**Kick-off: tethered hexacopter with ball camera and winch case**

Fire and police crews need a raised eye over incidents and events for hours at a stretch. We will build a hexacopter fed through a tether from its winch case, with a stabilised ball camera. The case also serves as its stand. Crews work outdoors, in a hurry and often in the rain. They service the set themselves with hand tools.

**Volume and cost:** 50 sets a year, built to order. This is a premium product: reliability comes before price, but tooling must be justified.

**Flight**
- Working height 100 m, reached within 2 minutes.
- At least 4 hours aloft without landing.
- A mains failure must not bring it down uncontrolled; nor must the loss of one motor.
- It must survive a 3 g landing.

**Picture**
- Day and night views, and the distance to the subject.
- The camera follows a subject round and round without a stop, at 90°/s or more.
- No landing gear in the picture at or below the horizon.
- The picture reaches the ground by the tether and leaves the case at an RJ45 socket.

**Supply**
- 230 V mains, 1,800 W continuous, by a detachable cord that fits an IEC 60320 C20 inlet.
- Nobody who opens the lid may reach mains or the winch's drive.

**Size and handling**
- Case no larger than 750 x 450 x 400 mm over everything that stands out.
- Aircraft no wider than 1.5 m with its propellers turning. Packed, it must pass an 800 mm opening; packing takes no tools.
- Whole set no more than 35 kg. One person rolls the case, and its handles must carry its full weight.

**Weather:** the closed case stands in steady rain; the aircraft flies in light rain.

Choice of processes and suppliers is open.

The designer's answer:

**What the brief means in newtons and watts**

I size flight for a 6.6 kg aircraft and 20 N of tether load: 6.6 × 9.81 + 20 = 85 N, or 14 N a rotor. A 3 g landing puts 3 × 6.6 × 9.81 / 2 = 97 N on each leg.

**1. Send 400 V up the tether**
- The aircraft's bus needs up to 59 A at 25.5 V. Sent from the ground at that voltage, even 10 mm² cores would drop 59 × 0.34 Ω = 20 V over 100 m and weigh 18 kg.
- At 400 V, 1,500 W is 3.8 A. A 3 mm cable of 16 g/m is meant to carry it, with an earth wire, aramid and data; its core size, voltage drop and heat on the drum must still be worked out.
- The supply is isolated and has an insulation monitor. An airborne converter makes 25.5 V.

**2. Propellers of 406 mm**
- Hover takes about 0.29 N m at 5,600 rpm: 0.29 × 586 rad/s × 6 = 1,020 W at the shafts, about 1,200 W electrical.
- Power rises as diameter falls. 300 mm propellers would need 1,200 × 406 / 300 = 1,620 W, which leaves too little of 1,800 W for losses.
- 500 mm propellers with the same 40 mm tip gap would span 2 × 540 + 500 = 1,580 mm, which is too wide.
- Each rotor gives 25 N at its 0.5 N m peak. With one motor dead and its opposite throttled back, four give 100 N against 85 N.
- Each rotor leans 3° sideways. The side thrust, 14 × sin 3° × 0.45 m = 0.33 N m, adds to the 0.29 N m reaction and about doubles the yaw control. It also means left and right arm tubes.

**3. Arms that fold down, against the thrust**
- Folding sideways would leave the pods on a 350 mm radius, about 760 mm wide. With the blades folded in that just passes 800 mm, but in flight only the locks would hold the arms out.
- Folding down, thrust presses each root onto a fixed stop. A red lever on the deck holds the arm up when the rotors stand, and a quarter turn frees it.
- The tubes are 22 x 0.8 mm 7075-T6. At the root pin, 25 N × 300 mm / 272 mm³ = 28 MPa. The pin lies level, so its hole is in the neutral plane.
- Two 2 mm plates of 6061-T6, 36 mm apart, take the arm's 8 N m as about 210 N of push and pull.

**4. Legs that leave the picture**
- Fixed legs would stand beside the ball. These swing 75° and end 11.5° above level.
- A servo crank and link lift each leg in 157.5° / 31°/s = 5 s. A 0.2 kg leg with all its mass at the skid would need 0.2 × 9.81 × 0.336 × 21.5 / 34 = 0.4 N m at the crank. Stretching the leg's spring from 80 to 116 mm (60 mm free, 0.52 N/mm) stores 0.7 J, which adds 0.26 N m on average over the stroke. The servo is rated 1.1 N m.
- With the leg down, the crank rests on a stop 5° past centre. In a 3 g landing the link carries 97 N × 150 mm / 26 mm = 560 N. The crank's own journal takes it, so the servo passes torque alone.

**5. A camera that never unwinds**
- Direct-drive motors turn pan and tilt. Gears would add backlash to the picture.
- A capsule slip ring in each hollow shaft removes the end stop.
- The turning mass, under 0.6 kg within 55 mm, has at most 0.0018 kg m². The rated 0.06 N m brings it to 120°/s in about 0.06 s.

**6. A winch that pulls less as the aircraft climbs**
- 100 m of tether weighs 1.6 kg, or 16 N. A constant 15 N pull would make 31 N at full height and ask 0.33 N m of motors rated 0.30. The winch therefore lowers its pull from 15 N to 4 N.
- The drum holds 105 m of tether: seven turns (2.7 m) stay on it, so 100 m would reach only about 97 m.
- Motor and belt give 0.32 × 60/16 × 0.95 = 1.14 N m. The full drum needs 15 N × 72.6 mm = 1.09 N m, before friction in winder, sheaves and wiper. Unless that measures under 0.05 N m, the pull must come down or the motor grow.
- If the mains fail, a dead winch would leave the tether slack to catch skids or people. A buffer battery on the partition therefore keeps it hauling in until key switch or stop button cuts it off. It lasts 24 V × 1.5 Ah / 150 W = 14 min, against 3.7 min to land.
- At 200 rpm even the bare core pays out 1.3 m/s.
- A self-reversing screw of 6 mm lead turns at half the drum's speed and lays the cable 3 mm a turn.
- The anchor bar is sized for 31 N, in case the pull is not lowered.

**7. A case that is landing stand, winch housing and trolley**
- A 2 mm aluminium box of about 1.1 m² weighs 5.9 kg; 3 mm polypropylene weighs about 3 kg. Moulding also forms the seal groove, wheel wells, ribs and handle pocket.
- The price is two large moulds with four slides each, for 50 sets a year. That is this design's largest cost risk. Quotes must first justify them against the aluminium box. At 3 kg more it brings the set to about 33.6 of the 35 kg, so its seal groove, wheel wells and handle pocket must be weighed before it is chosen.
- A partition leads cooling air across the wound tether, which heats most when little of it is aloft. A screwed guard plate covers belts and mains.
- The top handle hangs the case from latches and hinges. The case's 24 kg pull 236 N, and a jerk can double that, so all three are sized for 472 N. The handle's pins then press on four lugs with 472 / (4 × 4 × 3.5) = 8 MPa. Each latch takes 141 N, or 141 / (2 × 4 × 2) = 9 MPa on its two ribs, and the hinges take less. The lid's four ribs bend under 42 N m / (4 × 640 mm³) = 16 MPa. Polypropylene yields at about 30 MPa.

**8. Leads**
- Arm leads run inside the tubes, with a bight at each hinge.
- A load cord takes the tether's pull below a slack loop, so the plug takes none.
- The throttle plugs are of a series that fits no other socket on the power board. Crews replug them at each arm change, and in the 25.5 V sockets for radio and gimbal they could start a fire.

**Making, at 50 sets a year**
- Plates, covers, bay, chassis: laser-cut sheet, bent where needed. No tooling.
- Roots, pods, leg joints, yoke, ball: sintered PA12. Pivots are reamed and machine threads tapped afterwards.
- Hinge blocks, propeller hubs, cranks: milled aluminium.
- Drum hubs, rods, gimbal joints: turned.
- Tubes: sawn and drilled.
- Blades: moulded in PA6-GF30; 600 a year and a twisted aerofoil speak for two tools, which need quotes as well.
- Bought: motors, servos, bearings, converters, cameras, slip rings, belts, batteries.

**Assembly and service**
1. Build winch, supplies and partition on the chassis.
2. Screw hinge blocks, leg bases and power board to the lower plate.
3. Bolt on the finished arms, then close the upper plate and covers.
4. Fit the legs, then the bay with converter, battery and gimbal base; hang yoke and ball last.
5. Fit wheels and panels to the case, lower the chassis in, then add trolley, guard and lid.

In service, an arm is held by one bolt, and its leads unplug at the power board. The tether is changed at a junction box on the drum flange. Hand tools do for both, if a trial shows that they reach the box past the left frame. The battery lifts out at the tail and is charged off the aircraft. The winch runs on without mains, and the mains filter stays live with the key switch off, so the cord must be pulled and the key switch off before the guard plate is unscrewed.

**Check against the brief**

| Target | Verdict |
|---|---|
| 100 m height | Met in still air: 105 m of tether less 2.7 m on the drum, so about 102 m. Wind bows the tether; how far is to be calculated, and may call for a longer one |
| Within 2 min | Met: under 80 s at drum speed |
| 4 h aloft | To be tested: hover uses 0.29 of 0.30 N m rated |
| Mains failure | To be tested: 3.3 Ah / 54 A = 3.7 min to land, while the winch hauls in on its buffer battery |
| One motor lost | To be tested: enough thrust, but at 0.29 × 6/4 = 0.44 N m a motor against 0.30 rated; heat on the way down and control unproven |
| 3 g landing | To be tested: the leg bases' inner 2.9 mm screws see about 260 N each in nylon |
| Day, night, distance | Met: two cameras and a rangefinder |
| Endless pan, 90°/s | Met: 120°/s |
| Landing gear out of view | Met up to a lean of about 12°, the raised skids' height above the camera's horizon; the lean in wind is to be estimated. Tether and rod antenna still show when looking back |
| Picture by tether to RJ45 | To be tested: the path is there, through data couplers, but not their rate over the live tether |
| 230 V, 1,800 W, C20 | Inlet met; power not shown: hover's 1,200 W and the winch supply's 150 W leave 450 W for losses in converters and tether, to be measured; peaks go higher |
| Guarded under the lid | To be tested with a test finger: the screwed plate covers both, but its opening for the sheave lies over the winder's belt |
| Case size | Met: about 653 x 400 x 366 mm, with the tether's sleeve on top |
| 1.5 m span | Met: 1.30 m |
| 800 mm opening, no tools | Met: 680 mm with a blade hanging down |
| 35 kg | Met: budget 29.4 kg, current estimate about 30.6 kg |
| Rolling, handles | To be tested: rolling by one person, and a 472 N lift by the top handle, which hangs the case from latches and hinges; the end handle's lugs must be checked for the same load |
| Rain | To be tested: the case drains, but motors are unsealed and the bay floor is open |
| Premium cost | Not costed |

One more weak spot: the tether bends at 15 mm radius over its sheaves, so its life needs a test.

All the open sums and tests above hold up the release of the model that follows; the quotes hold up only the moulds.

design.py (build123d, millimetres) builds the pieces and their assembly, and ends with product, the parts list, where each made piece names the folder of its shop programs. Its other words: bodies: what moves as one, the first standing still; joins: how the copies of a body hold; joints: a tree, each at 0 in the pose drawn; stops: copies that meet at the end of a range; loops: pins that close a linkage; couples: gears, screws, belts and cables; followers: pushed along until they touch; springs: their two ends; cables: drawn only; order: each copy with the way it comes from, and how far; show: about six seconds of the product at work; limbs: a latch, tab or flap that bends as part of its piece; yearly: how many are made in a year; spec: the ratings, loads, sizes and flows of such a product; drives: what moves each axis; tools: tool points with their payload; balances: it walks, flies, swims or balances; unit: two parts of one bought reducer or screw. Part 1 of 6:

FILE: design.py
"""Tethered hexacopter with a ball camera, standing on the lid of its winch case."""
import math
from functools import cache

from build123d import *


CUT = Mode.SUBTRACT
PITCH = {2: 0.4, 2.5: 0.45, 3: 0.5, 4: 0.7, 5: 0.8, 10: 1.5}  # metric coarse
FINE_PITCH = {12: 1, 14: 0.5}
DRILL_POINT = 118
WAVE_T = 0.5  # wave washers are drawn flat at their working height

# ---------------------------------------------------------------- case
CASE_X, CASE_Y = 310, 172  # half sizes of the wall at the seam
CASE_CORNER, CASE_EDGE, CASE_WALL, CASE_DRAFT = 34, 17, 3, 1
CASE_FLOOR, SEAM_Z, LID_TOP = 4, 258, 343.5
RIM_OUT, RIM_DOWN, RIM_UP = 10, 11.5, 13
BAND_X, BAND_UP = (189, 256), 1  # raised bands on which the skids stand
RIB_X, RIB_OUT, RIB_T, RIB_DRAFT = (199, 245), 18, 2, 0.7
CHANNEL_X = sum(RIB_X) / 2
END_RIB_Y, END_RIB_OUT = (75, 106), (11, 5)
POCKET_Y, POCKET_DEEP, POCKET_TOP, POCKET_SHELVES = 70, 14, 238, (52, 78, 190)  # handle pocket in the left end
TUNNEL_Y, TUNNEL_Z = 68, 27  # way of the trolley tubes under the floor
FEET = [(x, y) for x in (-CHANNEL_X, CHANNEL_X) for y in (-118, 118)]
RECESS_X, RECESS_Y, RECESS_DEEP = 115, 48, 18
GUTTER_W, GUTTER_FALL = 14, 2  # drains the recess over the rear wall
RECESS_RIB_X, END_GUSSET_Y, RIM_WEB = (84, 93, 102), [s * 106 + d for s in (-1, 1) for d in (-7, 7)], 28
LEDGE_Z, LID_RIB_Z, LID_RIB_T = SEAM_Z - 8.3, 290, 2.2
LIFTER_AT, LIFTER_D, LIFTER_STROKE = (1.5, 3), 18, 2.5  # its 30 N raise the unlatched lid 5 mm at the hooks
LID_RIB_Y = (-112, -60, LIFTER_AT[1], 60, 112)
GUSSET_X = [x + d for x in (-100, 0, 100) for d in (-7, 7)]
NAME_W, NAME_H, NAME_T, NAME_SCREWS = 118, 50, 1, [(u, v) for u in (-52, 52) for v in (-17, 7.5)]
LABEL_AT, LABEL_SIZE = (134, 74), (88, 48)
PIN_D = 4
HINGE_OUT, HINGE_T, LID_OPEN, LID_TAIL = 17, 3, 105, 19
HINGE_Y = CASE_Y + HINGE_OUT
LATCH_IN, LATCH_Z, LATCH_W, LATCH_SPRING_Z = 3.5, 226, 42, -19  # the pivot lies under the hook, so that the load does not open it
LATCH_Y, LATCH_SPRING_Y = -CASE_Y - RIM_OUT + LATCH_IN, -LATCH_IN - 3.5
HANDLE_X, HANDLE_T, HANDLE_REACH, HANDLE_RISE, HANDLE_HEEL, HANDLE_LUG, HANDLE_LUG_T = 62, 12, 62, 9, 13, 53.5, 3.5
GRIP_D, GRIP_L = 22, 96
END_HANDLE_Z, TOP_HANDLE_Y = 166, -30
WHEEL_X, WHEEL_Y, WHEEL_D, WHEEL_W, WHEEL_RIM, AXLE_D = 297, 124, 70, 22, 62, 8
AXLE_Y, AXLE_L, AXLE_PRESS, AXLE_BOSS = (-141, 165), 298, 0.08, (13, 22)  # one axle, driven in from outside through a boss on the rear corner
TROLLEY_X, TROLLEY_Y, TROLLEY_Z, TROLLEY_D, TROLLEY_WALL, TROLLEY_L = -307, 37, 16, 16, 2, 500
GUIDE_X, GUIDE_W, GUIDE_L, GUIDE_BOLT_Y, GUIDE_SINK = (-258, -130), 16, 108, 20, 5
TROLLEY_PULL = TROLLEY_X + TROLLEY_L - 9 - GUIDE_X[1] - GUIDE_W / 2
CATCH_T, CATCH_W, CATCH_PIN, CATCH_PIN_L, CATCH_TURN = 1.5, 18, 5, 14, 2
PANEL_Z, PANEL_SIZE, PANEL_T = 106, (38, 164), 1.5
PANEL_SCREWS = [(u, z) for u in (-9, 9) for z in (30, 182)]
BUTTON_Z, LAMP_Z, KNOB_Z, SWITCH_Z = 165, 119, 78, 45
VALVE_Z, NETWORK_Z, NETWORK_SCREWS = 191, 82, [(9.5, 12), (-9.5, -12)]  # D-size flange
FAN_U, FAN_Z, FAN_PITCH = (-62, -146), 185, 71.5  # 80 mm fans in the rear wall
INTAKE_U, INTAKE_Z = (55, 140), 90
LOUVRE_W, LOUVRE_T, LOUVRE_OUT, LOUVRE_WINDOW, SLATS = 82, 3, 12, (59, 73.5), 7
INLET_U, BREAKER_U, STOP_U, MAINS_Z, INLET_PITCH = -60, -112, -155, 112, 42  # IEC 60320 C20

# ---------------------------------------------------------------- winch and supply
BASE_Z, BASE_T, BASE_SIZE = 36, 3, (540, 270)
DECK_Z = BASE_Z + BASE_T
BASE_BOLTS = [(x, s * GUIDE_BOLT_Y) for x in (*GUIDE_X, 262) for s in (-1, 1)]
DRUM_X, DRUM_Y, DRUM_Z = -140, 62, 140
DRUM_CORE, DRUM_W, DRUM_FLANGE, DRUM_T, DRUM_BOLT_R = 120, 150, 190, 3, 45
HUB_SEAT, HUB_DISC, HUB_BOSS = 115, 10, 16.5  # a wave washer on each boss takes up 0.4 either way
DRUM_WINDOW_D, DRUM_WINDOW_R, PACK_VENT_D, PACK_VENT_R = 20, 36, 11, 67
JUNCTION_AT, JUNCTION, JUNCTION_EAR, JUNCTION_SCREWS = (0, 61), (40, 22, 12.5), 3.5, [(-24, 0), (24, 0)]
SENSOR_X, SENSOR_Y, SENSOR_POST = (-193, -173), -41, (40, 10)  # the first sees the bare core with seven turns left, the second the pack's heat
SHAFT_D, SHAFT_BORE, SHAFT_L = 12, 8, 246
FRAME_HALF, FRAME_T = 92, 10  # the side plates' inner faces from the drum's middle
FRAME_FEET = (-105, 0, 110)
TETHER_D, TETHER_PACK = 3, 148.2  # 105 m on the drum
BELT_PITCH, BELT_W, PULLEY_L, PULLEY_MID = 3, 9, 20, 13.6  # HTD 3M
MOTOR_TEETH, DRUM_TEETH, WIND_TEETH, SCREW_TEETH = 16, 60, 30, 60
DRIVE_SPAN, WIND_SPAN = 151.5, 156.8  # belts of 420 and 450 mm
DRIVE_AT = (DRUM_Y - DRIVE_SPAN * math.cos(math.radians(20)), DRUM_Z - DRIVE_SPAN * math.sin(math.radians(20)))
SCREW_AT = (DRUM_Y - WIND_SPAN * math.cos(math.radians(30)), DRUM_Z + WIND_SPAN * math.sin(math.radians(30)))
ROD_DROP, ROD_D, SCREW_LEAD, CARRIAGE_W = 34, 10, 6, 40
RODS_AT = [(SCREW_AT[0], SCREW_AT[1] - ROD_DROP), (-20, 54)]
MOTOR_BOLT_R, MOTOR_PILOT, MOTOR_FLOAT = 23, 30, 1.5  # 40 mm servo flange; it slides in its holes to tension the belt
LINE_Y, LINE_Z, SHEAVE_R = -20, 242, 15  # the tether's run from the carriage to the exit
SHEAVE_LEAN, KEEPER_R = 20, 21  # the tether leaves the drum at 17 to 23 degrees; a peg keeps it in each sheave when slack
PARTITION_X, PARTITION_T = 16, 2
PARTITION_FEET = [(PARTITION_X + 12, y) for y in (-120, 120)]
BRACKET_Z = (222, 242)
BOARD_AT, BOARD_SIZE, BOARD_HOLES = (-62, 168), (100, 70), [(u, v) for u in (-45, 45) for v in (-30, 30)]
DRIVE_BOX_AT, RELAY_AT, BACKUP_AT = (50, 165), (84, 100), (-70, 227)
MAIN_AT, MAIN_SIZE, MAIN_HOLES = (146, -42), (212, 150, 70), [(u, v) for u in (-90, 90) for v in (-60, 60)]
AUX_AT, AUX_SIZE, AUX_HOLES = (122, 84.5), (159, 97, 30), [(-39, 0), (39, 0)]
FILTER_AT, FILTER_SIZE, FILTER_HOLES = (232, 82), (40, 76, 30), [(0, -30), (0, 30)]
EARTH_AT, EARTH_WAY = (-10, 118), (136, 80)
GUARD_T, GUARD_POSTS = 2, [(-254, -105), (-254, 105), (262, 40)]
WINCH_PLUGS = {"supply": (40, -9), "drive": (40, 12), "panel": (-41, 0), "fan 1": (6, 27), "fan 2": (24, 27), "brake": (-28, -27), "coil": (8, -27), "stop": (25, -27),
               "key": (-9, -27), "sensors": (-31, 27), "link": (-12, 27)}

# ---------------------------------------------------------------- airframe
STAND = (12, 15)
ARMS = 6
PLATE_T, LOWER_Z, PLATE_GAP = 2, 745.5, 36
UPPER_Z = LOWER_Z + PLATE_T + PLATE_GAP
TOP_Z = UPPER_Z + PLATE_T
PLATE_TIP, PLATE_TIP_W, PLATE_VALLEY = 141, 22, 104
FOLD_R, FOLD_Z, ARM_RISE, ARM_LIFT = 134, 755, 8, 15  # the tube lies ARM_LIFT over the pivot
ROOT_W, ROOT_BACK, ROOT_L, ROOT_PIN = 28, 8, 42, 28
CHEEK_T, FOLD_PLAY, FOLD_WASHER = 6, 0.2, 0.8
FOLD_SLEEVE_D, FOLD_SLEEVE_L, FOLD_SPRING_H = 8, 7, 1.3
CHEEK_Y = ROOT_W / 2 + FOLD_PLAY + CHEEK_T / 2
BLOCK_SCREWS = [(x, s * CHEEK_Y) for x in (-26, -11) for s in (-1, 1)]
LOCK_R, LOCK_PEG, LOCK_PEG_D, LOCK_TURN = 112, 6.2, 4, 90
LOCK_REACH, LOCK_PLAY, LOCK_DETENT, DETENT_HOLE, DETENT_GAP = 21, 0.3, 9.5, 2.5, 0.2  # from its pivot to the lug's crest and to the detent
TUBE_D, TUBE_WALL, ARM_TUBE, PIN_HOLE, PIN_GROWN = 22, 0.8, (2, 290), 3.1, 3.05
GLUE_GAP, END_PLAY = 0.4, 0.6  # of a tube in its sintered socket, across and along; the cross pin places it
ROTOR_X, ROTOR_LEAN = 328, 3
POD_D, POD_LOW, POD_TOP, POD_WALL = 58, -6, 15, 2
POD_LIP_W, POD_LIP_H = 26, 2.5  # the lip beside the heat sink ends blunt
POD_SLEEVE, POD_CLAMPS, POD_CLAMP_Z = (-80, -36), (-68, -49), -16
POD_PIN = sum(POD_CLAMPS) / 2  # sets the rotor's lean
POD_VENTS, POD_GILLS, GILL_LEAN, LENS_X, LENS_D = (30, 60), (88, 106, 124, 142), 40, 17, 5
SEAT_BOSS, SEAT_FLANGE, SEAT_T, SEAT_BORE = 24, (27, 36), 1.5, 14
SINK_R, MOTOR_R = 24, 12.5  # the motor's four M3 on a 25 mm circle
MOTOR_D, MOTOR_H = 46, 28
HUB_T, BLADE_PIVOT, BLADE_ROOT, BLADE_EYE, WASHER_T, STRAP_T = 5, 15, 4, 16, 1, 2
HUB_BOLT, SPIGOT_D, SPIGOT_H, BLADE_BUSH = 6, 4, 4, 5  # the motor's 4 mm spigot between two M3, 12 apart
BLADE_STACK = WASHER_T + BLADE_ROOT + WAVE_T
HUB_H = HUB_T + BLADE_STACK
PROP_R = 203
# radius, chord ahead of and behind the pivot line, thickness, pitch angle
BLADE_ROWS = [(19, 6, 6, 3.9, 0), (25, 6, 6.3, 3.8, 2), (32, 7, 9.8, 3.5, 11), (42, 9.5, 19, 3, 20), (55, 11.5, 25, 2.8, 21), (72, 11.5, 23, 2.6, 17),
              (95, 10.5, 19.5, 2.3, 13), (125, 9, 16, 2, 10), (160, 7.2, 12.5, 1.7, 7.5), (185, 5.8, 10, 1.4, 6.5), (PROP_R, 4.5, 8, 1.2, 6)]
BLADE_EDGE, SHANK_EDGES = 0.8, (3.7, 3, 1.7)  # the edges are left blunt for the melt
ROTOR_POSE, BLADE_POSE = (93, 90, 72, 88, 97, 78), (0, -30, 0, 0, 0, 0, 0, 0, 6, -4, 6, -4)
COVER_T, COVER_IN, COVER_GAP, COVER_SCREWS = 1, 90, 23, [(97, s * 20) for s in (-1, 1)]
SIDE_COVER, NOSE_COVER = (137, 34, 40, 43), (160, 46, 44, 35)  # end of the top, length and angle of the slope, depth of the skirt
FAIRING_T, FAIRING_Y, FAIRING_H, FAIRING_W, FAIRING_FOOT = 1.5, (-58, 46), 56, 26, 66
FAIRING_SCREWS = [(x, y) for x in (-20, 20) for y in (-83, 71)]
MAST_Y, MAST_H = 35, 33
POWER_BOARD_D, POWER_BOARD_R, ARM_PLUG_R, THROTTLE_PLUG_R, PLUG_WINDOW = 116, 50, 46, 37, (30, 94)
AIR_PLUGS = {"converter 1": (0, 16), "converter 2": (11, 16), "servos": (-11, 16), "controller": (0, -8), "radio": (7, -49), "gimbal": (-7, -49), "thermistor": (20.5, 97)}
BOARD_TONGUE, TONGUE_SCREWS, BATTERY_MOUTH, XT90, XT90_PLUG = (26, 103), [(-21, 84), (21, 84)], 110.5, (21, 27, 11), 20  # the battery's socket faces the tail, where a hand reaches it
XT90_PITCH, XT90_PINS_Y = 10.9, BATTERY_MOUTH - XT90[1] + 2.5

# ---------------------------------------------------------------- legs
LEG_X, LEG_Z, LEG_SPLAY, LEG_LIFT = 92, 654, 26.5, 75
SKID_D, SKID_L, TEE_D, TEE_L = 14, 396, 17, 90
LEG_L = (LEG_Z - LID_TOP - BAND_UP - TEE_D / 2) / math.cos(math.radians(LEG_SPLAY))
SOCKET_D, KNUCKLE_L, TEE_H, TEE_SEAM, LEG_TUBE = 27, 48, 66, 28, (22, 322)
LEG_PINS = (36, 296)
TONGUE_W, FORK_T, HIP_EYE = 22, 5.5, 10
COLLAR_AT, COLLAR_HOOK = 130, 9
LUG_R, LUG_ANGLE, CRANK_L, LINK_L, LINK_T, LINK_BUSH = 34, 70, 21.5, 54, 3, 8
LINK_TAIL, LINK_EYE = (-27, 7.5), 7  # the tail is cranked, so that the spring pulls 9 mm beside the lug and draws the crank onto its stop
LINK_Y, SPRING_Y, LINK_PLAY = -15, -22, 0.5
LUG = (LEG_X + LUG_R * math.sin(math.radians(LUG_ANGLE)), LEG_Z - LUG_R * math.cos(math.radians(LUG_ANGLE)))
CHORD, OVER_CENTRE = LUG_ANGLE + LEG_LIFT / 2, 5  # the servo lies on the chord of the lug's arc; with the leg down its crank is past centre
CRANK_ANGLE, LINK_ANGLE = CHORD + 180 - OVER_CENTRE, CHORD + math.degrees(math.asin(CRANK_L / LINK_L * math.sin(math.radians(OVER_CENTRE))))
SERVO = tuple(at + LINK_L * part(math.radians(LINK_ANGLE)) - CRANK_L * part(math.radians(CRANK_ANGLE)) for at, part in zip(LUG, (math.cos, math.sin)))
CRANK_T, CRANK_HUB, CRANK_END, JOURNAL_D, JOURNAL_PLAY, JOURNAL_L, BUSH_PRESS = 7, 8, 6, 10, 0.04, 20, 0.03
SERVO_Y, SERVO_EAR, SERVO_HOLES = 24, 2.5, [(x, z) for x in (-14.65, 34.85) for z in (-5, 5)]  # standard 40 x 20 servo
SPLINE_D, SPLINE_ROOT, SPLINE_TEETH, SPLINE_TOP, CRANK_SEAT = 5.9, 5.3, 25, 15.5, 12  # 25-tooth servo spline
LEG_BASE_SCREWS = [(x, y) for x in (66, 88) for y in (-9, 9)]

# ---------------------------------------------------------------- bay
FLOOR_Z, FLOOR_T, SKIRT_T, SKIRT_H = 649, 2, 1, 52
BAY_Z = FLOOR_Z + FLOOR_T
NOSE = [(115, -28), (52, -178)]  # right half of each skirt in plan
TAIL = [(121, 28), (121, 72), (79, 111)]
TAB_W, TAB_HOLE, SILL_H = 13, 7.5, 14
POSTS = [(s * x, y) for x, y in ((68, -44), (70, 56)) for s in (-1, 1)]
CONVERTER_Y, CONVERTER_SIZE, CONVERTER_HOLES = 2, (84, 112, 44), [(x, y) for x in (-35, 35) for y in (-49, 49)]
AIR_FAN_AT, AIR_FAN_D = (-14, 30), 50
BATTERY_Y, BATTERY_SIZE = 88.5, (136, 43, 42)  # it lifts out over the tail's sill, and is charged off the aircraft
TETHER_AT, ANTENNA_AT, WHIPS = (-55, 34), (-103, -38), [(61, -134), (-42, -171)]
BOND_AT, BOND_T = (-80, 35), 0.8  # the tether's earth wire on the bay floor
ANCHOR_X, ANCHOR_D, ANCHOR_WALL, ANCHOR_L, ANCHOR_DROP, SHACKLE_X, SHACKLE_L = 62, 10, 2, 156, 15, -24, 15

# ---------------------------------------------------------------- gimbal
PAN_Y, BALL_Z, BALL_R, BALL_WALL, BALL_FLAT, PAN_POSE = -115, 595, 54, 2, 43, -12
YOKE_R, YOKE_T, YOKE_W, TILT_X = 42, 8, 44, 44
YOKE_Z = BALL_R + 1
PAN_Z = BALL_Z + YOKE_Z + YOKE_T + 4
WINDOWS = [(2, 0, 24, 40), (0, -31, 18, 32), (-32, 0, 12, 36)]  # x, z, diameter, distance from the ball's middle
CAMERAS = [(22, 26), (21, 21), (18, 18)]  # day, thermal, rangefinder
BENCH_Y, BENCH_T, BALL_POSTS = 27, 1.5, [(-20, 22), (7, 27), (-21, -21)]
DAMPERS, DAMPER_H = [(s * x, y) for x, y in ((58, 30), (45, -45)) for s in (-1, 1)], 24.5
OUTPUT_R, JOINT_BOLT_R, BRIDGE_R, JOINT_SEAT = 11.5, 21, 19, 15
OUTPUT_HOLE = 2.9  # ISO 273 medium for M2.5, so that the shaft's flange alone centres the yoke

# ---------------------------------------------------------------- turned sections: radius, height, chamfer
SEAT_PRESS = 0.01  # K7 seats and k5 journals
JOINT_BORE, JOINT_JOURNAL = 12 - SEAT_PRESS / 2, 7.5 + SEAT_PRESS / 2  # bearing 6802
JOINT_BEARINGS, JOINT_THREAD, JOINT_NUT_Z, CAPSULE_TOP = (2, 18.5), 14, 23.5, 25  # a ring nut clamps the inner rings and carries the ball
JOINT_HOUSING = [(11, 1), (17.5, 1, 0.5), (17.5, JOINT_SEAT), (24, JOINT_SEAT, 0.3), (24, 18, 0.3), (17, 18, 0.3), (17, 16.9), (16, 16.9, 0.3), (16, 10.5), (15.2, 10.5), (15.2, 7), (JOINT_BORE, 7, 0.3), (JOINT_BORE, 2), (11, 2)]
JOINT_CAP = [(15.2, 17), (16.98, 17, 0.3), (16.98, 18), (24, 18, 0.3), (24, 22, 0.3), (14, 22), (14, 25, 0.3), (11, 25), (11, 24), (JOINT_BORE + SEAT_PRESS, 24), (JOINT_BORE + SEAT_PRESS, 19, 0.3), (15.2, 19)]  # its outer ring slides, under a wave washer
JOINT_SHAFT = [(4.25, -4, 0.3), (15, -4, 0.3), (15, 0, 0.3), (8.75, 0), (8.75, 2), (JOINT_JOURNAL, 2), (JOINT_JOURNAL, JOINT_NUT_Z - 1.5, 0.2), (JOINT_THREAD / 2, JOINT_NUT_Z - 1.5),
               (JOINT_THREAD / 2, 27.5, 0.4), (4.25, 27.5, 0.3)]
HEAT_SINK = [(0, -0.6), (19, -0.6), (19.6, 0), (28.5, 0, 0.8), (28.5, 2.5), (20.5, 2.5), (20.5, 3.5, 0.3), (0, 3.5)]
MAST = [(0, 0), (2.5, 0, 0.2), (2.5, MAST_H - 6), (4, MAST_H - 2), (8, MAST_H - 2), (8, MAST_H, 0.3), (0, MAST_H)]
BAY_POST = [(0, 0), (4, 0, 0.4), (4, LOWER_Z - BAY_Z, 0.4), (0, LOWER_Z - BAY_Z)]
GUIDE_ROD = [(0, 0), (ROD_D / 2, 0, 0.5), (ROD_D / 2, 2 * FRAME_HALF, 0.5), (0, 2 * FRAME_HALF)]
GUARD_POST = [(0, 0), (5, 0, 0.5), (5, LEDGE_Z - DECK_Z, 0.5), (0, LEDGE_Z - DECK_Z)]
DRUM_SHAFT = [(0, 0), (SHAFT_D / 2, 0, 0.6), (SHAFT_D / 2, SHAFT_L, 0.6), (0, SHAFT_L)]
DRUM_HUB = [(6.01, -HUB_DISC, 0.5), (HUB_SEAT / 2 - 0.05, -HUB_DISC, 1), (HUB_SEAT / 2 - 0.05, 0, 0.3), (14, 0), (14, 15, 0.5), (8.3, 15), (8.3, HUB_BOSS), (6.01, HUB_BOSS, 0.3)]
CORE_END = [(DRUM_CORE / 2 - DRUM_T, HUB_DISC + 1), (HUB_SEAT / 2, HUB_DISC + 1), (HUB_SEAT / 2, 0, 0.4), (DRUM_CORE / 2, 0)]
EXIT_THROAT, EXIT_FLARE, EXIT_H, EXIT_SEAL = 8, 30, 14, 0.8  # a horn, on which the tether bends at ten diameters
EXIT_GUIDE = [(EXIT_THROAT / 2, -EXIT_H), (9.9, -EXIT_H, 0.5), (9.9, 0), (26, 0, 0.3), (26, EXIT_H, 1), (EXIT_THROAT / 2 + EXIT_FLARE - math.sqrt(EXIT_FLARE ** 2 - 4 * EXIT_H ** 2), EXIT_H)]
WHEEL = [(AXLE_D / 2 + 0.1, -WHEEL_W / 2 - 1, 0.4), (9, -WHEEL_W / 2 - 1), (10, -WHEEL_W / 2), (WHEEL_RIM / 2, -WHEEL_W / 2, 1),
         (WHEEL_RIM / 2, WHEEL_W / 2, 1), (10, WHEEL_W / 2), (9, WHEEL_W / 2 + 1), (AXLE_D / 2 + 0.1, WHEEL_W / 2 + 1, 0.4)]


# ================================================================ features
def sin(angle):
    return math.sin(math.radians(angle))


def cos(angle):
    return math.cos(math.radians(angle))


def tan(angle):
    return math.tan(math.radians(angle))


def ring_of(radius, count, start=0):
    return [(radius * cos(start + 360 * k / count), radius * sin(start + 360 * k / count)) for k in range(count)]


def both(half):
    """An outline from its half at +x."""
    return [*half, *[(-p[0], *p[1:]) for p in reversed(half) if p[0]]]


def block(x0, x1, y0, y1, z0, z1, mode=Mode.ADD):
    with Locations(((x0 + x1) / 2, (y0 + y1) / 2, (z0 + z1) / 2)):
        Box(abs(x1 - x0), abs(y1 - y0), abs(z1 - z0), mode=mode)


def rod(d, start, end, mode=Mode.ADD):
    way = Vector(end) - Vector(start)
    with Locations(Plane((Vector(start) + Vector(end)) / 2, z_dir=way)):
        Cylinder(d / 2, way.length, mode=mode)


def posts(d, z0, z1, places=((0, 0),), mode=Mode.ADD):
    with Locations(*[(x, y, (z0 + z1) / 2) for x, y in places]):
        Cylinder(d / 2, abs(z1 - z0), mode=mode)


def bores(d, z0, z1, places=((0, 0),)):
    posts(d, z0, z1, places, CUT)


def outline(points, plane=Plane.XY):
    """A sketch through points; a third number rounds that corner, as far as its two sides have room."""
    corners = [Vector(p[:2]) for p in points]
    ways = [(b - a).normalized() for a, b in zip(corners, corners[1:] + corners[:1])]
    turns = [ways[k - 1].get_angle(way) for k, way in enumerate(ways)]
    wanted = [p[2] * tan(turn / 2) if len(p) == 3 else 0 for p, turn in zip(points, turns)]
    room = [min(1, ((corners[k] - corners[k - 1]).length - 0.02) / max(wanted[k] + wanted[k - 1], 1e-6)) for k in range(len(points))]
    edges, ends = [], []
    for k, corner in enumerate(corners):
        cut = wanted[k] * min(room[k], room[(k + 1) % len(points)])
        ends.append((corner - ways[k - 1] * cut, corner + ways[k] * cut))
        if cut > 1e-3:
            edges.append(Edge.make_tangent_arc(ends[k][0], ways[k - 1], ends[k][1]))
    edges += [Edge.make_line(ends[k - 1][1], ends[k][0]) for k in range(len(points))]
    return plane * Face(Wire(edges))


def prism(points, plane, start, end, mode=Mode.ADD):
    extrude(outline(points, plane.offset(start)), amount=end - start, dir=plane.z_dir, mode=mode)


def pad(width, length, corner, z0, z1, at=(0, 0), taper=0, mode=Mode.ADD):
    """A rounded rectangle at z0, drawn to z1; taper is its draft."""
    with BuildSketch(Plane((*at, z0), x_dir=(1, 0, 0), z_dir=(0, 0, z1 - z0))) as sketch:
        RectangleRounded(width, length, corner)
    extrude(sketch.sketch.face(), amount=abs(z1 - z0), taper=taper, mode=mode)


def lever(near, far, length):
    """The outline round two eyes of these radii, at the origin and at x = length."""
    lean = math.degrees(math.asin((near - far) / length))
    half = [(-near, near * tan(45 + lean / 2), near), (length + far, far * tan(45 - lean / 2), far)]
    return half + [(x, -y, r) for x, y, r in reversed(half)]


def chamfered(section):
    """The corners of a turned section, with its chamfers worked in."""
    points = []
    for before, here, after in zip(section[-1:] + section, section, section[1:] + section[:1]):
        for other in (before, after)[:len(here) - 1]:
            step = here[2] / math.dist(here[:2], other[:2]) if len(here) == 3 else 0
            points.append((here[0] + (other[0] - here[0]) * step, here[1] + (other[1] - here[1]) * step))
    return points


def turned(section, mode=Mode.ADD):
    revolve(outline(chamfered(section), Plane.XZ), Axis.Z, mode=mode)


def bend(plane, start, end, angle, thickness):
    """Bends a sheet that lies on plane, left of the line from start to end, up by angle, with one thickness as inside radius.
    Gives the plane of the next face: x along the bend from its middle, y away from it."""
    a, b = plane.from_local_coords((*start, 0)), plane.from_local_coords((*end, 0))
    edge = Plane((a + b) / 2, x_dir=a - b, z_dir=plane.z_dir)
    half, centre = (a - b).length / 2, 2 * thickness if angle > 0 else -thickness
    cut = edge * outline([(-half, 0), (half, 0), (half, thickness), (-half, thickness)], Plane.XZ)
    revolve(cut, Axis(edge.origin + edge.z_dir * centre, edge.x_dir * math.copysign(1, angle)), abs(angle))
    return Plane(edge.location * Pos(0, 0, centre) * Rot(angle, 0, 0) * Pos(0, 0, -centre))


def drilled(holes):
    """Holes as (diameter, mouth, way, depth, kind); under a "blind tap" the tap drill goes three pitches deeper."""
    cutters = []
    for d, mouth, way, depth, *kind in holes:
        cutters.append(Solid.make_cylinder(d / 2, depth, Plane(mouth, z_dir=way)))
        if kind == ["blind tap"]:
            cutters.append(Solid.make_cylinder((d - PITCH[d]) / 2, depth + 3 * PITCH[d], Plane(mouth, z_dir=way)))
    if cutters:
        add(cutters, mode=CUT)


def grown(holes):
    """A sintered piece's threads are grown at their core size and its pin holes small, for tap and reamer to cut."""
    pitches = {"tap": PITCH, "fine tap": FINE_PITCH}
    return [(d - pitches[hole[-1]][d] if hole[-1] in pitches else PIN_GROWN if d == PIN_HOLE else d, *hole) for d, *hole in holes]


def end_taps(d, depth, length, places=((0, 0),)):
    """Blind tapped holes in both ends of a piece that stands on z = 0."""
    return [(d, (x, y, z), (0, 0, way), depth, "blind tap") for z, way in ((0, 1), (length, -1)) for x, y in places]


def cross_hole(d, middle, length, turn=0):
    """A reamed hole through a point, along y as turned about z."""
    way = Vector(-sin(turn), cos(turn), 0)
    return d, tuple(Vector(middle) - way * length / 2), tuple(way), length, "ream"


def spot(frame, *point):
    return tuple((frame * Pos(*point)).position)


def at_each(frame, places, z=0, turn=Location()):
    return [frame * Pos(x, y, z) * turn for x, y in places]


def heading(frame, *way):
    return tuple((frame * Pos(*way)).position - frame.position)


SIDE = Plane.XZ  # x and z as drawn; its depth runs toward -y
FLIP, TO_X, TO_Y = Rot(180, 0, 0), Rot(0, 90, 0), Rot(-90, 0, 0)  # turn z downward, along x, along y


# ================================================================ standard parts
CAP_HEADS = {2: (3.8, 1.5), 2.5: (4.5, 2), 3: (5.5, 2.5), 4: (7, 3), 5: (8.5, 4)}
BUTTON_HEADS = {3: (5.7, 1.65, 2), 4: (7.6, 2.2, 2.5), 5: (9.5, 2.75, 3)}
CLINCH = {3: (4.2, 6.3, 1.5), 5: (6.4, 8.7, 2)}  # shank, body, height
PAN_HEADS = {2.2: (4.2, 1.8), 2.9: (5.5, 2.4), 4.8: (9.1, 4)}
BEARINGS = {6001: (12, 28, 8, 17.1), 6800: (10, 19, 5, 12.9), 6802: (15, 24, 5, 17.9)}


def key_socket(across, top, depth):
    prism(ring_of(across / 2 / cos(30), 6), Plane.XY, top - depth, top, CUT)


def make_cap_screw(d, length):
    head, key = CAP_HEADS[d]
    with BuildPart() as screw:
        turned([(0, -length), (d / 2, -length, 0.12 * d), (d / 2, 0), (head / 2, 0), (head / 2, d, 0.09 * d), (0, d)])
        key_socket(key, d, 0.55 * d)
    return screw.part


def make_button_screw(d, length):
    head, high, key = BUTTON_HEADS[d]
    with BuildPart() as screw:
        turned([(0, -length), (d / 2, -length, 0.12 * d), (d / 2, 0), (head / 2, 0), (head / 2, 0.15 * high), (0.42 * head, 0.6 * high), (0.24 * head, high), (0, high)])
        key_socket(key, high, 0.6 * high)
    return screw.part


def make_tapping_screw(d, length):
    head, high = PAN_HEADS[d]
    with BuildPart() as screw:
        turned([(0, -length), (0.1 * d, -length), (d / 2, 0.8 * d - length), (d / 2, 0), (head / 2, 0), (head / 2, 0.58 * high), (0.33 * head, high), (0, high)])
        for a, b in ((0.25 * head, 0.06 * head), (0.06 * head, 0.25 * head)):
            block(-a, a, -b, b, 0.5 * high, high, CUT)
    return screw.part


def make_set_screw(d, length):
    with BuildPart() as screw:
        turned([(0, -length), (d / 2, -length, 0.12 * d), (d / 2, 0), (0, 0)])
        key_socket(d / 2, 0, d / 2)
    return screw.part


def make_shoulder_screw(length, thread=3, d=3):
    """Its ground shank is 1 over its thread."""
    shank, head = (d + 1) / 2 - 0.02, d + 0.5
    with BuildPart() as screw:
        turned([(0, -length - thread), (d / 2, -length - thread, 0.3), (d / 2, -length), (shank, -length), (shank, 0), (head, 0), (head, d, 0.3), (0, d)])
        key_socket(d - 1, d, 0.6 * d)
    return screw.part


BALL_PLUNGER_D = 5  # thread, M
BALL_PLUNGER_L = 12  # body length, without the nose
BALL_PLUNGER_NOSE = 3  # ball diameter
BALL_PLUNGER_S = 0.9  # stroke; the nose stands out as far
BALL_PLUNGER_SLOT = 0.8  # screwdriver slot's width; 0 with a hexagon socket
BALL_PLUNGER_HEX = 0  # hexagon socket across flats; 0 with a slot
BALL_PLUNGER_DEEP = 0.9  # depth of the slot or socket


def make_ball_plunger_body():
    r = BALL_PLUNGER_NOSE / 2
    lip = 0.12 * r
    mouth = math.sqrt(r * r - max(0, r - BALL_PLUNGER_S - lip) ** 2) + 0.02
    with BuildPart() as body:
        with Locations((0, 0, -BALL_PLUNGER_L / 2)):
            Cylinder(BALL_PLUNGER_D / 2, BALL_PLUNGER_L)
        chamfer(body.edges().filter_by(GeomType.CIRCLE), 0.08 * BALL_PLUNGER_D)
        with Locations((0, 0, -lip / 2)):
            Cylinder(mouth, lip, mode=Mode.SUBTRACT)  # rolled in, keeps the ball
        with Locations((0, 0, -lip - 0.3 * BALL_PLUNGER_L)):
            Cylinder(r + 0.05, 0.6 * BALL_PLUNGER_L, mode=Mode.SUBTRACT)  # room for the spring
        if BALL_PLUNGER_SLOT:
            with Locations((0, 0, BALL_PLUNGER_DEEP / 2 - BALL_PLUNGER_L)):
                Box(2 * BALL_PLUNGER_D, BALL_PLUNGER_SLOT, BALL_PLUNGER_DEEP, mode=Mode.SUBTRACT)
        else:
            with BuildSketch(Plane.XY.offset(-BALL_PLUNGER_L)):
                RegularPolygon(BALL_PLUNGER_HEX / 2, 6, major_radius=False)
            extrude(amount=BALL_PLUNGER_DEEP, mode=Mode.SUBTRACT)
    return body.part


def make_ball_plunger_ball():
    with BuildPart() as ball:
        with Locations((0, 0, BALL_PLUNGER_S - BALL_PLUNGER_NOSE / 2)):
            Sphere(BALL_PLUNGER_NOSE / 2)
    return ball.part


SPRING_PLUNGER_D = 10  # thread, M
SPRING_PLUNGER_L = 22  # body length, without the nose
SPRING_PLUNGER_NOSE = 4  # pin diameter
SPRING_PLUNGER_S = 3  # stroke; the nose stands out as far
SPRING_PLUNGER_SLOT = 1.6  # screwdriver slot's width; 0 with a hexagon socket
SPRING_PLUNGER_HEX = 0  # hexagon socket across flats; 0 with a slot
SPRING_PLUNGER_DEEP = 2  # depth of the slot or socket


def make_spring_plunger_body():
    lip = 0.15 * SPRING_PLUNGER_D
    with BuildPart() as body:
        with Locations((0, 0, -SPRING_PLUNGER_L / 2)):
            Cylinder(SPRING_PLUNGER_D / 2, SPRING_PLUNGER_L)
        chamfer(body.edges().filter_by(GeomType.CIRCLE), 0.1 * SPRING_PLUNGER_D)
        with Locations((0, 0, -lip / 2)):
            Cylinder(SPRING_PLUNGER_NOSE / 2 + 0.05, lip, mode=Mode.SUBTRACT)
        with Locations((0, 0, -lip - 0.35 * SPRING_PLUNGER_L)):
            Cylinder(SPRING_PLUNGER_NOSE / 2 + 0.08 * SPRING_PLUNGER_D, 0.7 * SPRING_PLUNGER_L, mode=Mode.SUBTRACT)  # room for the spring
        if SPRING_PLUNGER_SLOT:
            with Locations((0, 0, SPRING_PLUNGER_DEEP / 2 - SPRING_PLUNGER_L)):
                Box(2 * SPRING_PLUNGER_D, SPRING_PLUNGER_SLOT, SPRING_PLUNGER_DEEP, mode=Mode.SUBTRACT)
        else:
            with BuildSketch(Plane.XY.offset(-SPRING_PLUNGER_L)):
                RegularPolygon(SPRING_PLUNGER_HEX / 2, 6, major_radius=False)
            extrude(amount=SPRING_PLUNGER_DEEP, mode=Mode.SUBTRACT)
    return body.part


def make_spring_plunger_pin():
    lip = 0.15 * SPRING_PLUNGER_D
    with BuildPart() as pin:
        with Locations((0, 0, (SPRING_PLUNGER_S - lip) / 2)):
            Cylinder(SPRING_PLUNGER_NOSE / 2, SPRING_PLUNGER_S + lip)
        fillet(pin.edges().filter_by(GeomType.CIRCLE).sort_by(Axis.Z)[-1], 0.42 * SPRING_PLUNGER_NOSE)
        with Locations((0, 0, -lip - 0.1 * SPRING_PLUNGER_D - 0.01)):
            Cylinder(SPRING_PLUNGER_NOSE / 2 + 0.07 * SPRING_PLUNGER_D, 0.2 * SPRING_PLUNGER_D + 0.02)  # the collar, stops under the lip
    return pin.part


FLANGED_BUSH_BORE = 10  # shaft diameter
FLANGED_BUSH_OD = 12  # housing bore
FLANGED_BUSH_L = 7  # length in all, flange included
FLANGED_BUSH_FLANGE = 18  # flange diameter
FLANGED_BUSH_T = 1  # flange thickness
FLANGED_BUSH_CH = 0.8  # length of the lead-in outside


def make_flanged_bush_bush():
    with BuildPart() as bush:
        with Locations((0, 0, FLANGED_BUSH_T - FLANGED_BUSH_L)):
            Cylinder(FLANGED_BUSH_OD / 2, FLANGED_BUSH_L, align=(Align.CENTER, Align.CENTER, Align.MIN))
        chamfer(bush.edges().filter_by(GeomType.CIRCLE).sort_by(Axis.Z)[0], FLANGED_BUSH_CH, FLANGED_BUSH_CH * math.tan(math.radians(30)), reference=bush.faces().filter_by(GeomType.CYLINDER)[0])
        Cylinder(FLANGED_BUSH_FLANGE / 2, FLANGED_BUSH_T, align=(Align.CENTER, Align.CENTER, Align.MIN))
        Cylinder(FLANGED_BUSH_BORE / 2, 3 * FLANGED_BUSH_L, mode=Mode.SUBTRACT)
        rims = bush.edges().filter_by(GeomType.CIRCLE)
        chamfer(rims.group_by(Axis.Z)[-1].sort_by(SortBy.RADIUS)[0], 0.3 * FLANGED_BUSH_T)
        fillet(rims.group_by(Axis.Z)[-1].sort_by(SortBy.RADIUS)[-1], 0.2 * FLANGED_BUSH_T)
    return bush.part


def make_fold_spring():
    """Two disc springs, rim to rim."""
    return make_turned([(2.1, 0), (4, 0), (5, 0.05), (5, FOLD_SPRING_H - 0.05), (4, FOLD_SPRING_H), (2.1, FOLD_SPRING_H)])


def make_nut(d, across, high, collar=0):
    with BuildPart() as nut:
        prism(ring_of(across / 2 / cos(30), 6), Plane.XY, 0, high)
        if collar:
            turned([(0, high), (0.47 * across, high), (0.4 * across, high + collar), (0, high + collar)])
        bores(d, 0, high + collar)
    return nut.part


def make_ring(bore, outside, high):
    """A washer, a spacer, a ring of a bearing or a coil spring."""
    with BuildPart() as ring:
        posts(outside, 0, high)
        bores(bore, 0, high)
    return ring.part


def make_insert():
    return make_turned([(1.5, -4), (2, -4), (2, 0), (1.5, 0)])


def make_bearing_inner(number):
    bore, _, wide, split = BEARINGS[number]
    return make_ring(bore, split, wide)


def make_bearing_outer(number):
    _, outside, wide, split = BEARINGS[number]
    face = (split + outside) / 4
    with BuildPart() as ring:
        turned([(face, 0), (outside / 2, 0), (outside / 2, wide), (face, wide), (face, wide - 0.3), (split / 2 + 0.05, wide - 0.3), (split / 2 + 0.05, 0.3), (face, 0.3)])
    return ring.part


def make_dowel(d, length):
    with BuildPart() as pin:
        turned([(0, 0), (d / 2, 0, d / 10), (d / 2, length, d / 10), (0, length)])
    return pin.part


def make_knurled_pin(d, length, knurl):
    """The knurl at z = 0 goes in last and bites into the plastic; it is drawn smooth"""
    with BuildPart() as pin:
        turned([(0, 0), (d / 2 + 0.04, 0, d / 10), (d / 2 + 0.04, knurl), (d / 2, knurl), (d / 2, length, d / 10), (0, length)])
    return pin.part


def make_clinch_nut(d):
    shank, body, high = CLINCH[d]
    with BuildPart() as nut:
        turned([(d / 2, -0.9), (shank / 2, -0.9), (shank / 2, 0), (body / 2, 0), (body / 2, high), (d / 2, high)])
    return nut.part


def make_turned(section, holes=()):
    with BuildPart() as part:
        turned(section)
        drilled(holes)
    return part.part


def make_tube(d, wall, length, holes=()):
    with BuildPart() as tube:
        posts(d, 0, length)
        bores(d - 2 * wall, 0, length)
        drilled(holes)
    return tube.part


# ================================================================ centre frame
def round_the_hub(points, start=0, step=60):
    return [(x * cos(a) - y * sin(a), x * sin(a) + y * cos(a), *rest) for a in range(start, start + 360, step) for x, y, *rest in points]


BLOCK_HOLES = round_the_hub([(FOLD_R + x, y) for x, y in BLOCK_SCREWS])
POWER_BOARD_HOLES = [p for p in ring_of(POWER_BOARD_R, ARMS, 30) if abs(p[0]) > 1] + TONGUE_SCREWS
RADIO_HOLES = [(x, y) for x in (-22, 22) for y in (-66, -20)]
COMMAND_WAY = (-40, 60)
UPPER_TAPS = [(4, (x, y, PLATE_T), (0, 0, -1), PLATE_T, "tap") for x, y in round_the_hub([(LOCK_R, 0)])]
DETENT_HOLES = [(DETENT_HOLE, (x, y, PLATE_T), (0, 0, -1), PLATE_T) for x, y in round_the_hub([(LOCK_R + LOCK_DETENT * cos(a), LOCK_DETENT * sin(a)) for a in (0, LOCK_TURN)])]
UPPER_NUTS = round_the_hub(COVER_SCREWS, 30) + FAIRING_SCREWS


def centre_plate():
    notch, back = ROOT_W / 2 + FOLD_PLAY, FOLD_R - ROOT_BACK
    finger = [(PLATE_TIP - 25, -PLATE_TIP_W - 2, 6), (PLATE_TIP, -PLATE_TIP_W, 3), (PLATE_TIP, -notch), (back, -notch)]
    side = [(PLATE_VALLEY * cos(30) + 26 * sin(30), -PLATE_VALLEY * sin(30) + 26 * cos(30), 6), *finger]
    prism(round_the_hub(side + [(x, -y, *r) for x, y, *r in reversed(side)]), Plane.XY, 0, PLATE_T)
    bores(3.4, 0, PLATE_T, BLOCK_HOLES)


def make_upper_plate():
    with BuildPart() as plate:
        centre_plate()
        with BuildSketch():
            with PolarLocations(sum(PLUG_WINDOW) / 2, ARMS):
                SlotOverall(PLUG_WINDOW[1] - PLUG_WINDOW[0], 24)  # windows over the arms' plugs
            with PolarLocations(LOCK_R, ARMS):
                SlotArc(CenterArc((0, 0), LOCK_PEG, 180, LOCK_TURN, mode=Mode.PRIVATE), LOCK_PEG_D + 0.3)  # its ends stop the lock
        extrude(amount=PLATE_T, mode=CUT)
        bores(CLINCH[3][0], 0, PLATE_T, UPPER_NUTS)
        drilled(UPPER_TAPS + DETENT_HOLES)
    return plate.part


def make_lower_plate():
    with BuildPart() as plate:
        centre_plate()
        bores(4.5, 0, PLATE_T, POSTS)
        bores(3.4, 0, PLATE_T, [(s * x, y) for x, y in LEG_BASE_SCREWS for s in (-1, 1)] + RADIO_HOLES)
        with BuildSketch():
            with Locations((0, -86)):
                SlotOverall(56, 22)  # ways for the looms to the bay
            with Locations((0, 16)):
                Circle(22)
            with Locations(COMMAND_WAY):
                Circle(7)
        extrude(amount=PLATE_T, mode=CUT)
        bores(CLINCH[3][0], 0, PLATE_T, POWER_BOARD_HOLES)
    return plate.part


BLOCK_PIVOT = FOLD_Z - LOWER_Z - PLATE_T
LOOM_WAY, LOOM_WAY_D, LOOM_BORE = (-ROOT_BACK - 5, 0, BLOCK_PIVOT + ARM_LIFT - 1), 15, 12  # an XT30 plug passes
BLOCK_TAPS = end_taps(3, 7, PLATE_GAP, BLOCK_SCREWS)
BLOCK_CROSS = [(4, (0, -CHEEK_Y - CHEEK_T / 2, BLOCK_PIVOT), (0, 1, 0), 2 * CHEEK_Y + CHEEK_T, "ream"), (LOOM_WAY_D, LOOM_WAY, (1, 0, 0), 5),
               (FOLD_SLEEVE_D, (0, -CHEEK_Y - CHEEK_T / 2, BLOCK_PIVOT), (0, 1, 0), CHEEK_T + 0.5, "ream")]


def block_outline():
    inner, outer = CHEEK_Y - CHEEK_T / 2, CHEEK_Y + CHEEK_T / 2
    half = [(-ROOT_BACK, inner, 4.2), (7, inner, 1), (7, outer, 1), (-30, outer, 1), (-30, inner, 1), (-ROOT_BACK - 5, inner, 4.2)]
    return half + [(x, -y, r) for x, y, r in reversed(half)]


def make_hinge_block():
    """Spaces the plates; the arm's root swings between its cheeks, and thrust presses it on the web."""
    with BuildPart() as part:
        prism(block_outline(), Plane.XY, 0, PLATE_GAP)
        drilled(BLOCK_TAPS + BLOCK_CROSS)
    return part.part


def make_grommet(bore, wall):
    """With one flange, for a sheet that lies on z = 0."""
    seat = LEAD_WAY / 2 + 0.04
    return make_turned([(bore / 2, 0.1), (seat, 0.1), (seat, wall), (seat + 1.5, wall), (seat + 1.5, wall + 1), (bore / 2, wall + 1, 0.4)])


def make_loom_grommet():
    bore, seat = LOOM_BORE / 2, LOOM_WAY_D / 2 + 0.05
    return make_turned([(bore, -1.2, 0.5), (seat + 1.5, -1.2), (seat + 1.5, 0), (seat, 0), (seat, 4.8), (bore, 4.8, 0.5)])


RAISED = Rot(0, -ARM_RISE, 0)
WASHER_Y = (ROOT_W / 2 - FOLD_WASHER, ROOT_W / 2 + FOLD_PLAY - FOLD_WASHER)  # seats of the friction washers: the sprung sleeve presses the first, the far cheek the second
TOOTH_Z, LOCK_GROOVE = 3, 8  # underside of the lock's tooth and roof of its groove, over the deck
ROOT_HOLES = [cross_hole(PIN_HOLE, spot(RAISED, ROOT_PIN, 0, ARM_LIFT), ROOT_W), cross_hole(4, (0, 0, 0), ROOT_W)]


def make_arm_root():
    half, deck, crest = ROOT_W / 2, TOP_Z - FOLD_Z, LOCK_R + LOCK_REACH - FOLD_R
    with BuildPart() as root:
        with Locations(RAISED):
            rod(ROOT_W - 1, (-12, 0, ARM_LIFT), (ROOT_L, 0, ARM_LIFT))
            rod(15, (0, 4 - half, 0), (0, half - 4, 0))
        side = Plane(RAISED * SIDE.location)
        prism([(-12, 3), (-4.5, 1.2), (-3.5, -4.5, 3), (18, -4), (26, 6), (16, 22), (-12, 22)], side, -half, half)
        prism([(0, 0), (0, -7), (6, -ROOT_BACK), (14, -ROOT_BACK), (21, 0)], side, 4 - half, half - 4)  # the heel stops the fold
        with BuildSketch(Plane.XY.offset(20)):  # the lug falls away 1.5 from the lock's sweep at each side, so that the lock draws the arm up
            with BuildLine():
                ThreePointArc((crest - 4.3, -10), (crest, 0), (crest - 4.3, 10))
                Polyline((crest - 4.3, 10), (0.5 - ROOT_BACK, 10), (0.5 - ROOT_BACK, -10), (crest - 4.3, -10))
            make_face()
        extrude(amount=deck + LOCK_GROOVE - 0.5 - 20)
        prism([(0.5 - ROOT_BACK, 20), (18, 20), (18, deck - 1), (3, deck + TOOTH_Z - 0.5, 6), (0.5 - ROOT_BACK, deck + TOOTH_Z - 0.5)], SIDE, -10, 10)  # its buttress
        prism([(-ROOT_BACK, 10), (-ROOT_BACK + 4, 14.2), (-20, 14.2), (-20, -14.2), (-ROOT_BACK + 4, -14.2), (-ROOT_BACK, -10)], Plane.XY, -10, 40, CUT)
        with Locations(RAISED):
            rod(TUBE_D + GLUE_GAP, (ARM_TUBE[0] - END_PLAY, 0, ARM_LIFT), (ROOT_L, 0, ARM_LIFT), CUT)
            rod(14, (-12, 0, ARM_LIFT), (ROOT_L, 0, ARM_LIFT), CUT)
        for s, seat in zip((-1, 1), WASHER_Y):
            rod(10.4, (0, s * seat, 0), (0, s * half, 0), CUT)
        drilled(grown(ROOT_HOLES))
    return root.part


LOCK_SEAT, DETENT_Z = 5.5, math.sqrt(BALL_PLUNGER_NOSE ** 2 - DETENT_HOLE ** 2) / 2  # heights of the face under the wave washer, and of the seated ball
LOCK_HOLES = [(5, (0, 0, 0), (0, 0, 1), LOCK_SEAT, "ream"), (5, (LOCK_DETENT, 0, 0), (0, 0, 1), 15, "tap")]


def make_arm_lock():
    """Its tooth holds the root's lug against 70 N at the motor; a ball detent keeps it shut or open against 6 N at its tip."""
    inner, outer = FOLD_R - ROOT_BACK - LOCK_R, LOCK_REACH + LOCK_PLAY
    with BuildPart() as lock:
        prism([(-8.5, 0), (12.6, 0), (inner + 1, TOOTH_Z), (LOCK_REACH + 7, TOOTH_Z), (LOCK_REACH + 8, 16.5, 1), (-8.5, 13, 1)], SIDE, -6.5, 6.5)
        fillet(lock.edges().filter_by(Axis.Z).group_by(Axis.X)[0], 0.9)
        revolve(outline([(inner, -1), (outer, -1), (outer, LOCK_GROOVE, 0.8), (inner, LOCK_GROOVE, 0.8)], SIDE), Axis.Z, mode=CUT)  # takes the lug
        posts(LOCK_PEG_D, 0.2 - PLATE_T, 0, [(-LOCK_PEG, 0)])
        bores(9.6, LOCK_SEAT, 17)
        pad(11, 6, 2, 15, 17, (20.5, 0), mode=CUT)  # finger hollow
        drilled(grown(LOCK_HOLES))
    return lock.part

def make_cover(top, slope, angle, skirt):
    """One facet: a flat top, a slope and a skirt; its edges run beside the arms."""
    def half(distance):
        return (distance * sin(30) - COVER_GAP) / cos(30)
    first, second = half(top), half(top + slope * cos(angle) + 3)
    with BuildPart() as cover:
        prism(both([(half(COVER_IN), -COVER_IN, 3), (first, -top + 4), (first, -top)]), Plane.XY, 0, COVER_T)
        face = bend(Plane.XY, (-first, -top), (first, -top), -angle, COVER_T)
        prism(both([(first, 0), (second, slope - 3), (second, slope)]), face, 0, COVER_T)
        face = bend(face, (second, slope), (-second, slope), angle - 90, COVER_T)
        prism(both([(second, 0), (second, skirt, 7)]), face, 0, COVER_T)
        bores(3.4, 0, COVER_T, [(y, -x) for x, y in COVER_SCREWS])
    return cover.part


def make_side_cover():
    return make_cover(*SIDE_COVER)


def make_nose_cover():
    return make_cover(*NOSE_COVER)


def make_fairing():
    """A bridge over the flight controller; it carries the mast."""
    narrow, wide, angle = FAIRING_W / 2, FAIRING_FOOT / 2, 75
    turn = 3 * FAIRING_T
    slope = (FAIRING_H - turn * (1 - cos(angle))) / sin(angle)
    with BuildPart() as fairing:
        top = Plane.XY.offset(FAIRING_H)
        prism(both([(narrow, FAIRING_Y[0]), (narrow, FAIRING_Y[1])]), top, 0, FAIRING_T)
        for way, y in zip((1, -1), FAIRING_Y):
            face = bend(top, (-way * narrow, y), (way * narrow, y), -angle, FAIRING_T)
            prism(both([(narrow, 0), (wide, slope - 3), (wide, slope)]), face, 0, FAIRING_T)
            face = bend(face, (wide, slope), (-wide, slope), angle, FAIRING_T)
            prism(both([(wide, 0), (wide - 6, 12.5, 3)]), face, 0, FAIRING_T)
        bores(3.4, 0, FAIRING_T, FAIRING_SCREWS)
        bores(3.4, FAIRING_H, FAIRING_H + FAIRING_T, [(0, MAST_Y)])
    return fairing.part


MAST_HOLES = end_taps(3, 6, MAST_H)[:1]


def make_mast():
    return make_turned(MAST, MAST_HOLES)


def make_unit(size, corner=2, taps=(), d=4, deep=6):
    """A bought unit in a plain housing, standing on z = 0, with tapped holes in its underside."""
    with BuildPart() as unit:
        pad(size[0], size[1], corner, 0, size[2])
        chamfer(unit.edges().group_by(Axis.Z)[-1], 0.8)
        if taps:
            bores(d, 0, deep, taps)
    return unit.part


def make_receiver():
    with BuildPart() as receiver:
        pad(46, 46, 2, 0, 16)
        pad(50, 50, 2, 9, 9.4, mode=CUT)  # seam of its lid
        pad(45, 45, 2, 9, 9.4)
        for x in (-11, 13):
            block(x - 4, x + 4, -23, -19, 3, 7, CUT)  # sockets
    return receiver.part


PAD_T = 3


def make_controller_pad():
    return make_flat((40, 56), PAD_T, 4)


def make_flight_controller():
    with BuildPart() as controller:
        pad(44, 66, 4, 0, 18)
        chamfer(controller.edges().group_by(Axis.Z)[-1], 1.5)
        block(-19, 19, 26, 33, 8, 18, CUT)  # row of sockets
    return controller.part


def make_power_board():
    with BuildPart() as board:
        posts(POWER_BOARD_D, 0, 1.6)
        prism(both([(BOARD_TONGUE[0], 0), (*BOARD_TONGUE, 2)]), Plane.XY, 0, 1.6)
        fillet([edge for edge in board.edges().filter_by(Axis.Z) if 1 < edge.center().Y < POWER_BOARD_D / 2], 3)
        bores(3.2, 0, 1.6, POWER_BOARD_HOLES)
        bores(3.8, 0, 1.6, [(s * XT90_PITCH / 2, XT90_PINS_Y) for s in (-1, 1)])
    return board.part


def make_battery_socket():
    """XT90, lying on the board with its mouth at y = 0."""
    wide, long, high = XT90
    with BuildPart() as socket:
        prism(both([(wide / 2, 0, 1), (wide / 2, high, 2)]), SIDE, 0, long)
        block(1.2 - wide / 2, wide / 2 - 1.2, -10, 0, 1.2, high - 1.2, CUT)
    return socket.part


def make_battery_plug():
    wide, _, high = XT90
    with BuildPart() as plug:
        prism(both([(wide / 2, 0, 1), (wide / 2, high, 2)]), SIDE, -XT90_PLUG, 0)
        block(1.25 - wide / 2, wide / 2 - 1.25, -9.5, 0, 1.25, high - 1.25)
    return plug.part


# ================================================================ arms and rotors
SINK_SCREWS, MOTOR_SCREWS, LEAD_HOLE = ring_of(SINK_R, 3), ring_of(MOTOR_R, 4, 45), (-17, 0)
SINK_HOLES = [(2.4, (x, y, 0), (0, 0, 1), 2.5) for x, y in SINK_SCREWS] + [(LENS_D, (LENS_X, 0, 3.5), (0, 0, -1), 4.1)]
POD_DECK = POD_TOP - 3
SEAT_H = SEAT_T + POD_TOP - POD_DECK
POD_FLOOR = ARM_TUBE[1] + END_PLAY - ROTOR_X
POD_HOLES = [(TUBE_D, (POD_SLEEVE[0], 0, 0), (1, 0, 0), POD_FLOOR - POD_SLEEVE[0], "blind"), cross_hole(PIN_HOLE, (POD_PIN, 0, 0), TUBE_D + 4)]


def arm_tube_holes(hand):
    """The pod's pin is turned from the root's by the rotor's lean."""
    return [cross_hole(PIN_HOLE, (0, 0, x - ARM_TUBE[0]), TUBE_D, turn) for x, turn in ((ROOT_PIN, 0), (ROTOR_X + POD_PIN, hand * ROTOR_LEAN))]


def make_arm_tube(hand=1):
    return make_tube(TUBE_D, TUBE_WALL, ARM_TUBE[1] - ARM_TUBE[0], arm_tube_holes(hand))


def make_right_arm_tube():
    return make_arm_tube(-1)


def make_motor_pod():
    start, end = POD_SLEEVE
    r = POD_D / 2
    with BuildPart() as pod:
        turned([(0, POD_LOW), (r, POD_LOW), (r, POD_TOP - 4), (r - 4, POD_TOP), (0, POD_TOP)])
        rod(TUBE_D + 4, (start, 0, 0), (end, 0, 0))
        with BuildSketch(Plane.YZ.offset(end)):
            Circle(TUBE_D / 2 + 1)
        with BuildSketch(Plane.YZ.offset(-r + 0.5)):
            with Locations((0, 3.5)):
                Ellipse(13, 9.3)
        with BuildSketch(Plane.YZ.offset(-r + 8)):
            with Locations((0, 4.5)):
                Ellipse(17, 9.8)
        loft(ruled=True)  # neck
        with BuildPart():  # the underside runs out to a point under it
            prism([(-19, -21), (-19, 21), (end - 3, 4, 3), (end - 3, -4, 3)], Plane.XY, POD_LOW - POD_LIP_H, 2)
            bores(POD_D - 0.4, POD_LOW - POD_LIP_H, POD_LOW)
            for s in (-1, 1):
                block(end, 0, s * POD_LIP_W / 2, s * r, POD_LOW - POD_LIP_H, POD_LOW, CUT)
        for x in POD_CLAMPS:
            prism([(x - 4, -10), (x - 4, POD_CLAMP_Z - 4, 3.5), (x + 4, POD_CLAMP_Z - 4, 3.5), (x + 4, -10)], SIDE, -4.5, 4.5)
        bores(POD_D - 2 * POD_WALL, POD_LOW, POD_DECK - 3)
        bores(POD_D - 9, POD_LOW, POD_DECK)
        for s in (-1, 1):
            with Locations(*[Rot(0, 0, s * angle) for angle in POD_VENTS]):
                block(r - 4, r + 1, -5, 5, 3, 6, CUT)
            with Locations(*[Rot(0, 0, s * angle) * Pos(r - 1.5, 0, 6.5) * Rot(-s * GILL_LEAN, 0, 0) for angle in POD_GILLS]):
                Box(8, 2.6, 8, mode=CUT)
        posts(6.4, POD_LOW, POD_DECK - 1, SINK_SCREWS)
        bores(1.8, POD_LOW, POD_LOW + 8, SINK_SCREWS)
        pad(SEAT_BOSS + GLUE_GAP, SEAT_BOSS + GLUE_GAP, 3, POD_DECK, POD_TOP, mode=CUT)
        bores(6, POD_DECK, POD_TOP, [LEAD_HOLE])
        drilled(grown(POD_HOLES))
        revolve(outline([(POD_FLOOR, 0), (POD_FLOOR, TUBE_D / 2), (POD_FLOOR + TUBE_D / 2 / tan(DRILL_POINT / 2), 0)]), Axis.X, mode=CUT)
        rod(LOOM_BORE, (start, 0, 2.5), (-r + 8, 0, 2.5), CUT)  # way for the loom
        block(start, end - 4, -0.6, 0.6, -25, 0, CUT)  # slit of the clamp
        for x in POD_CLAMPS:
            rod(3.4, (x, -6, POD_CLAMP_Z), (x, 6, POD_CLAMP_Z), CUT)
    return pod.part
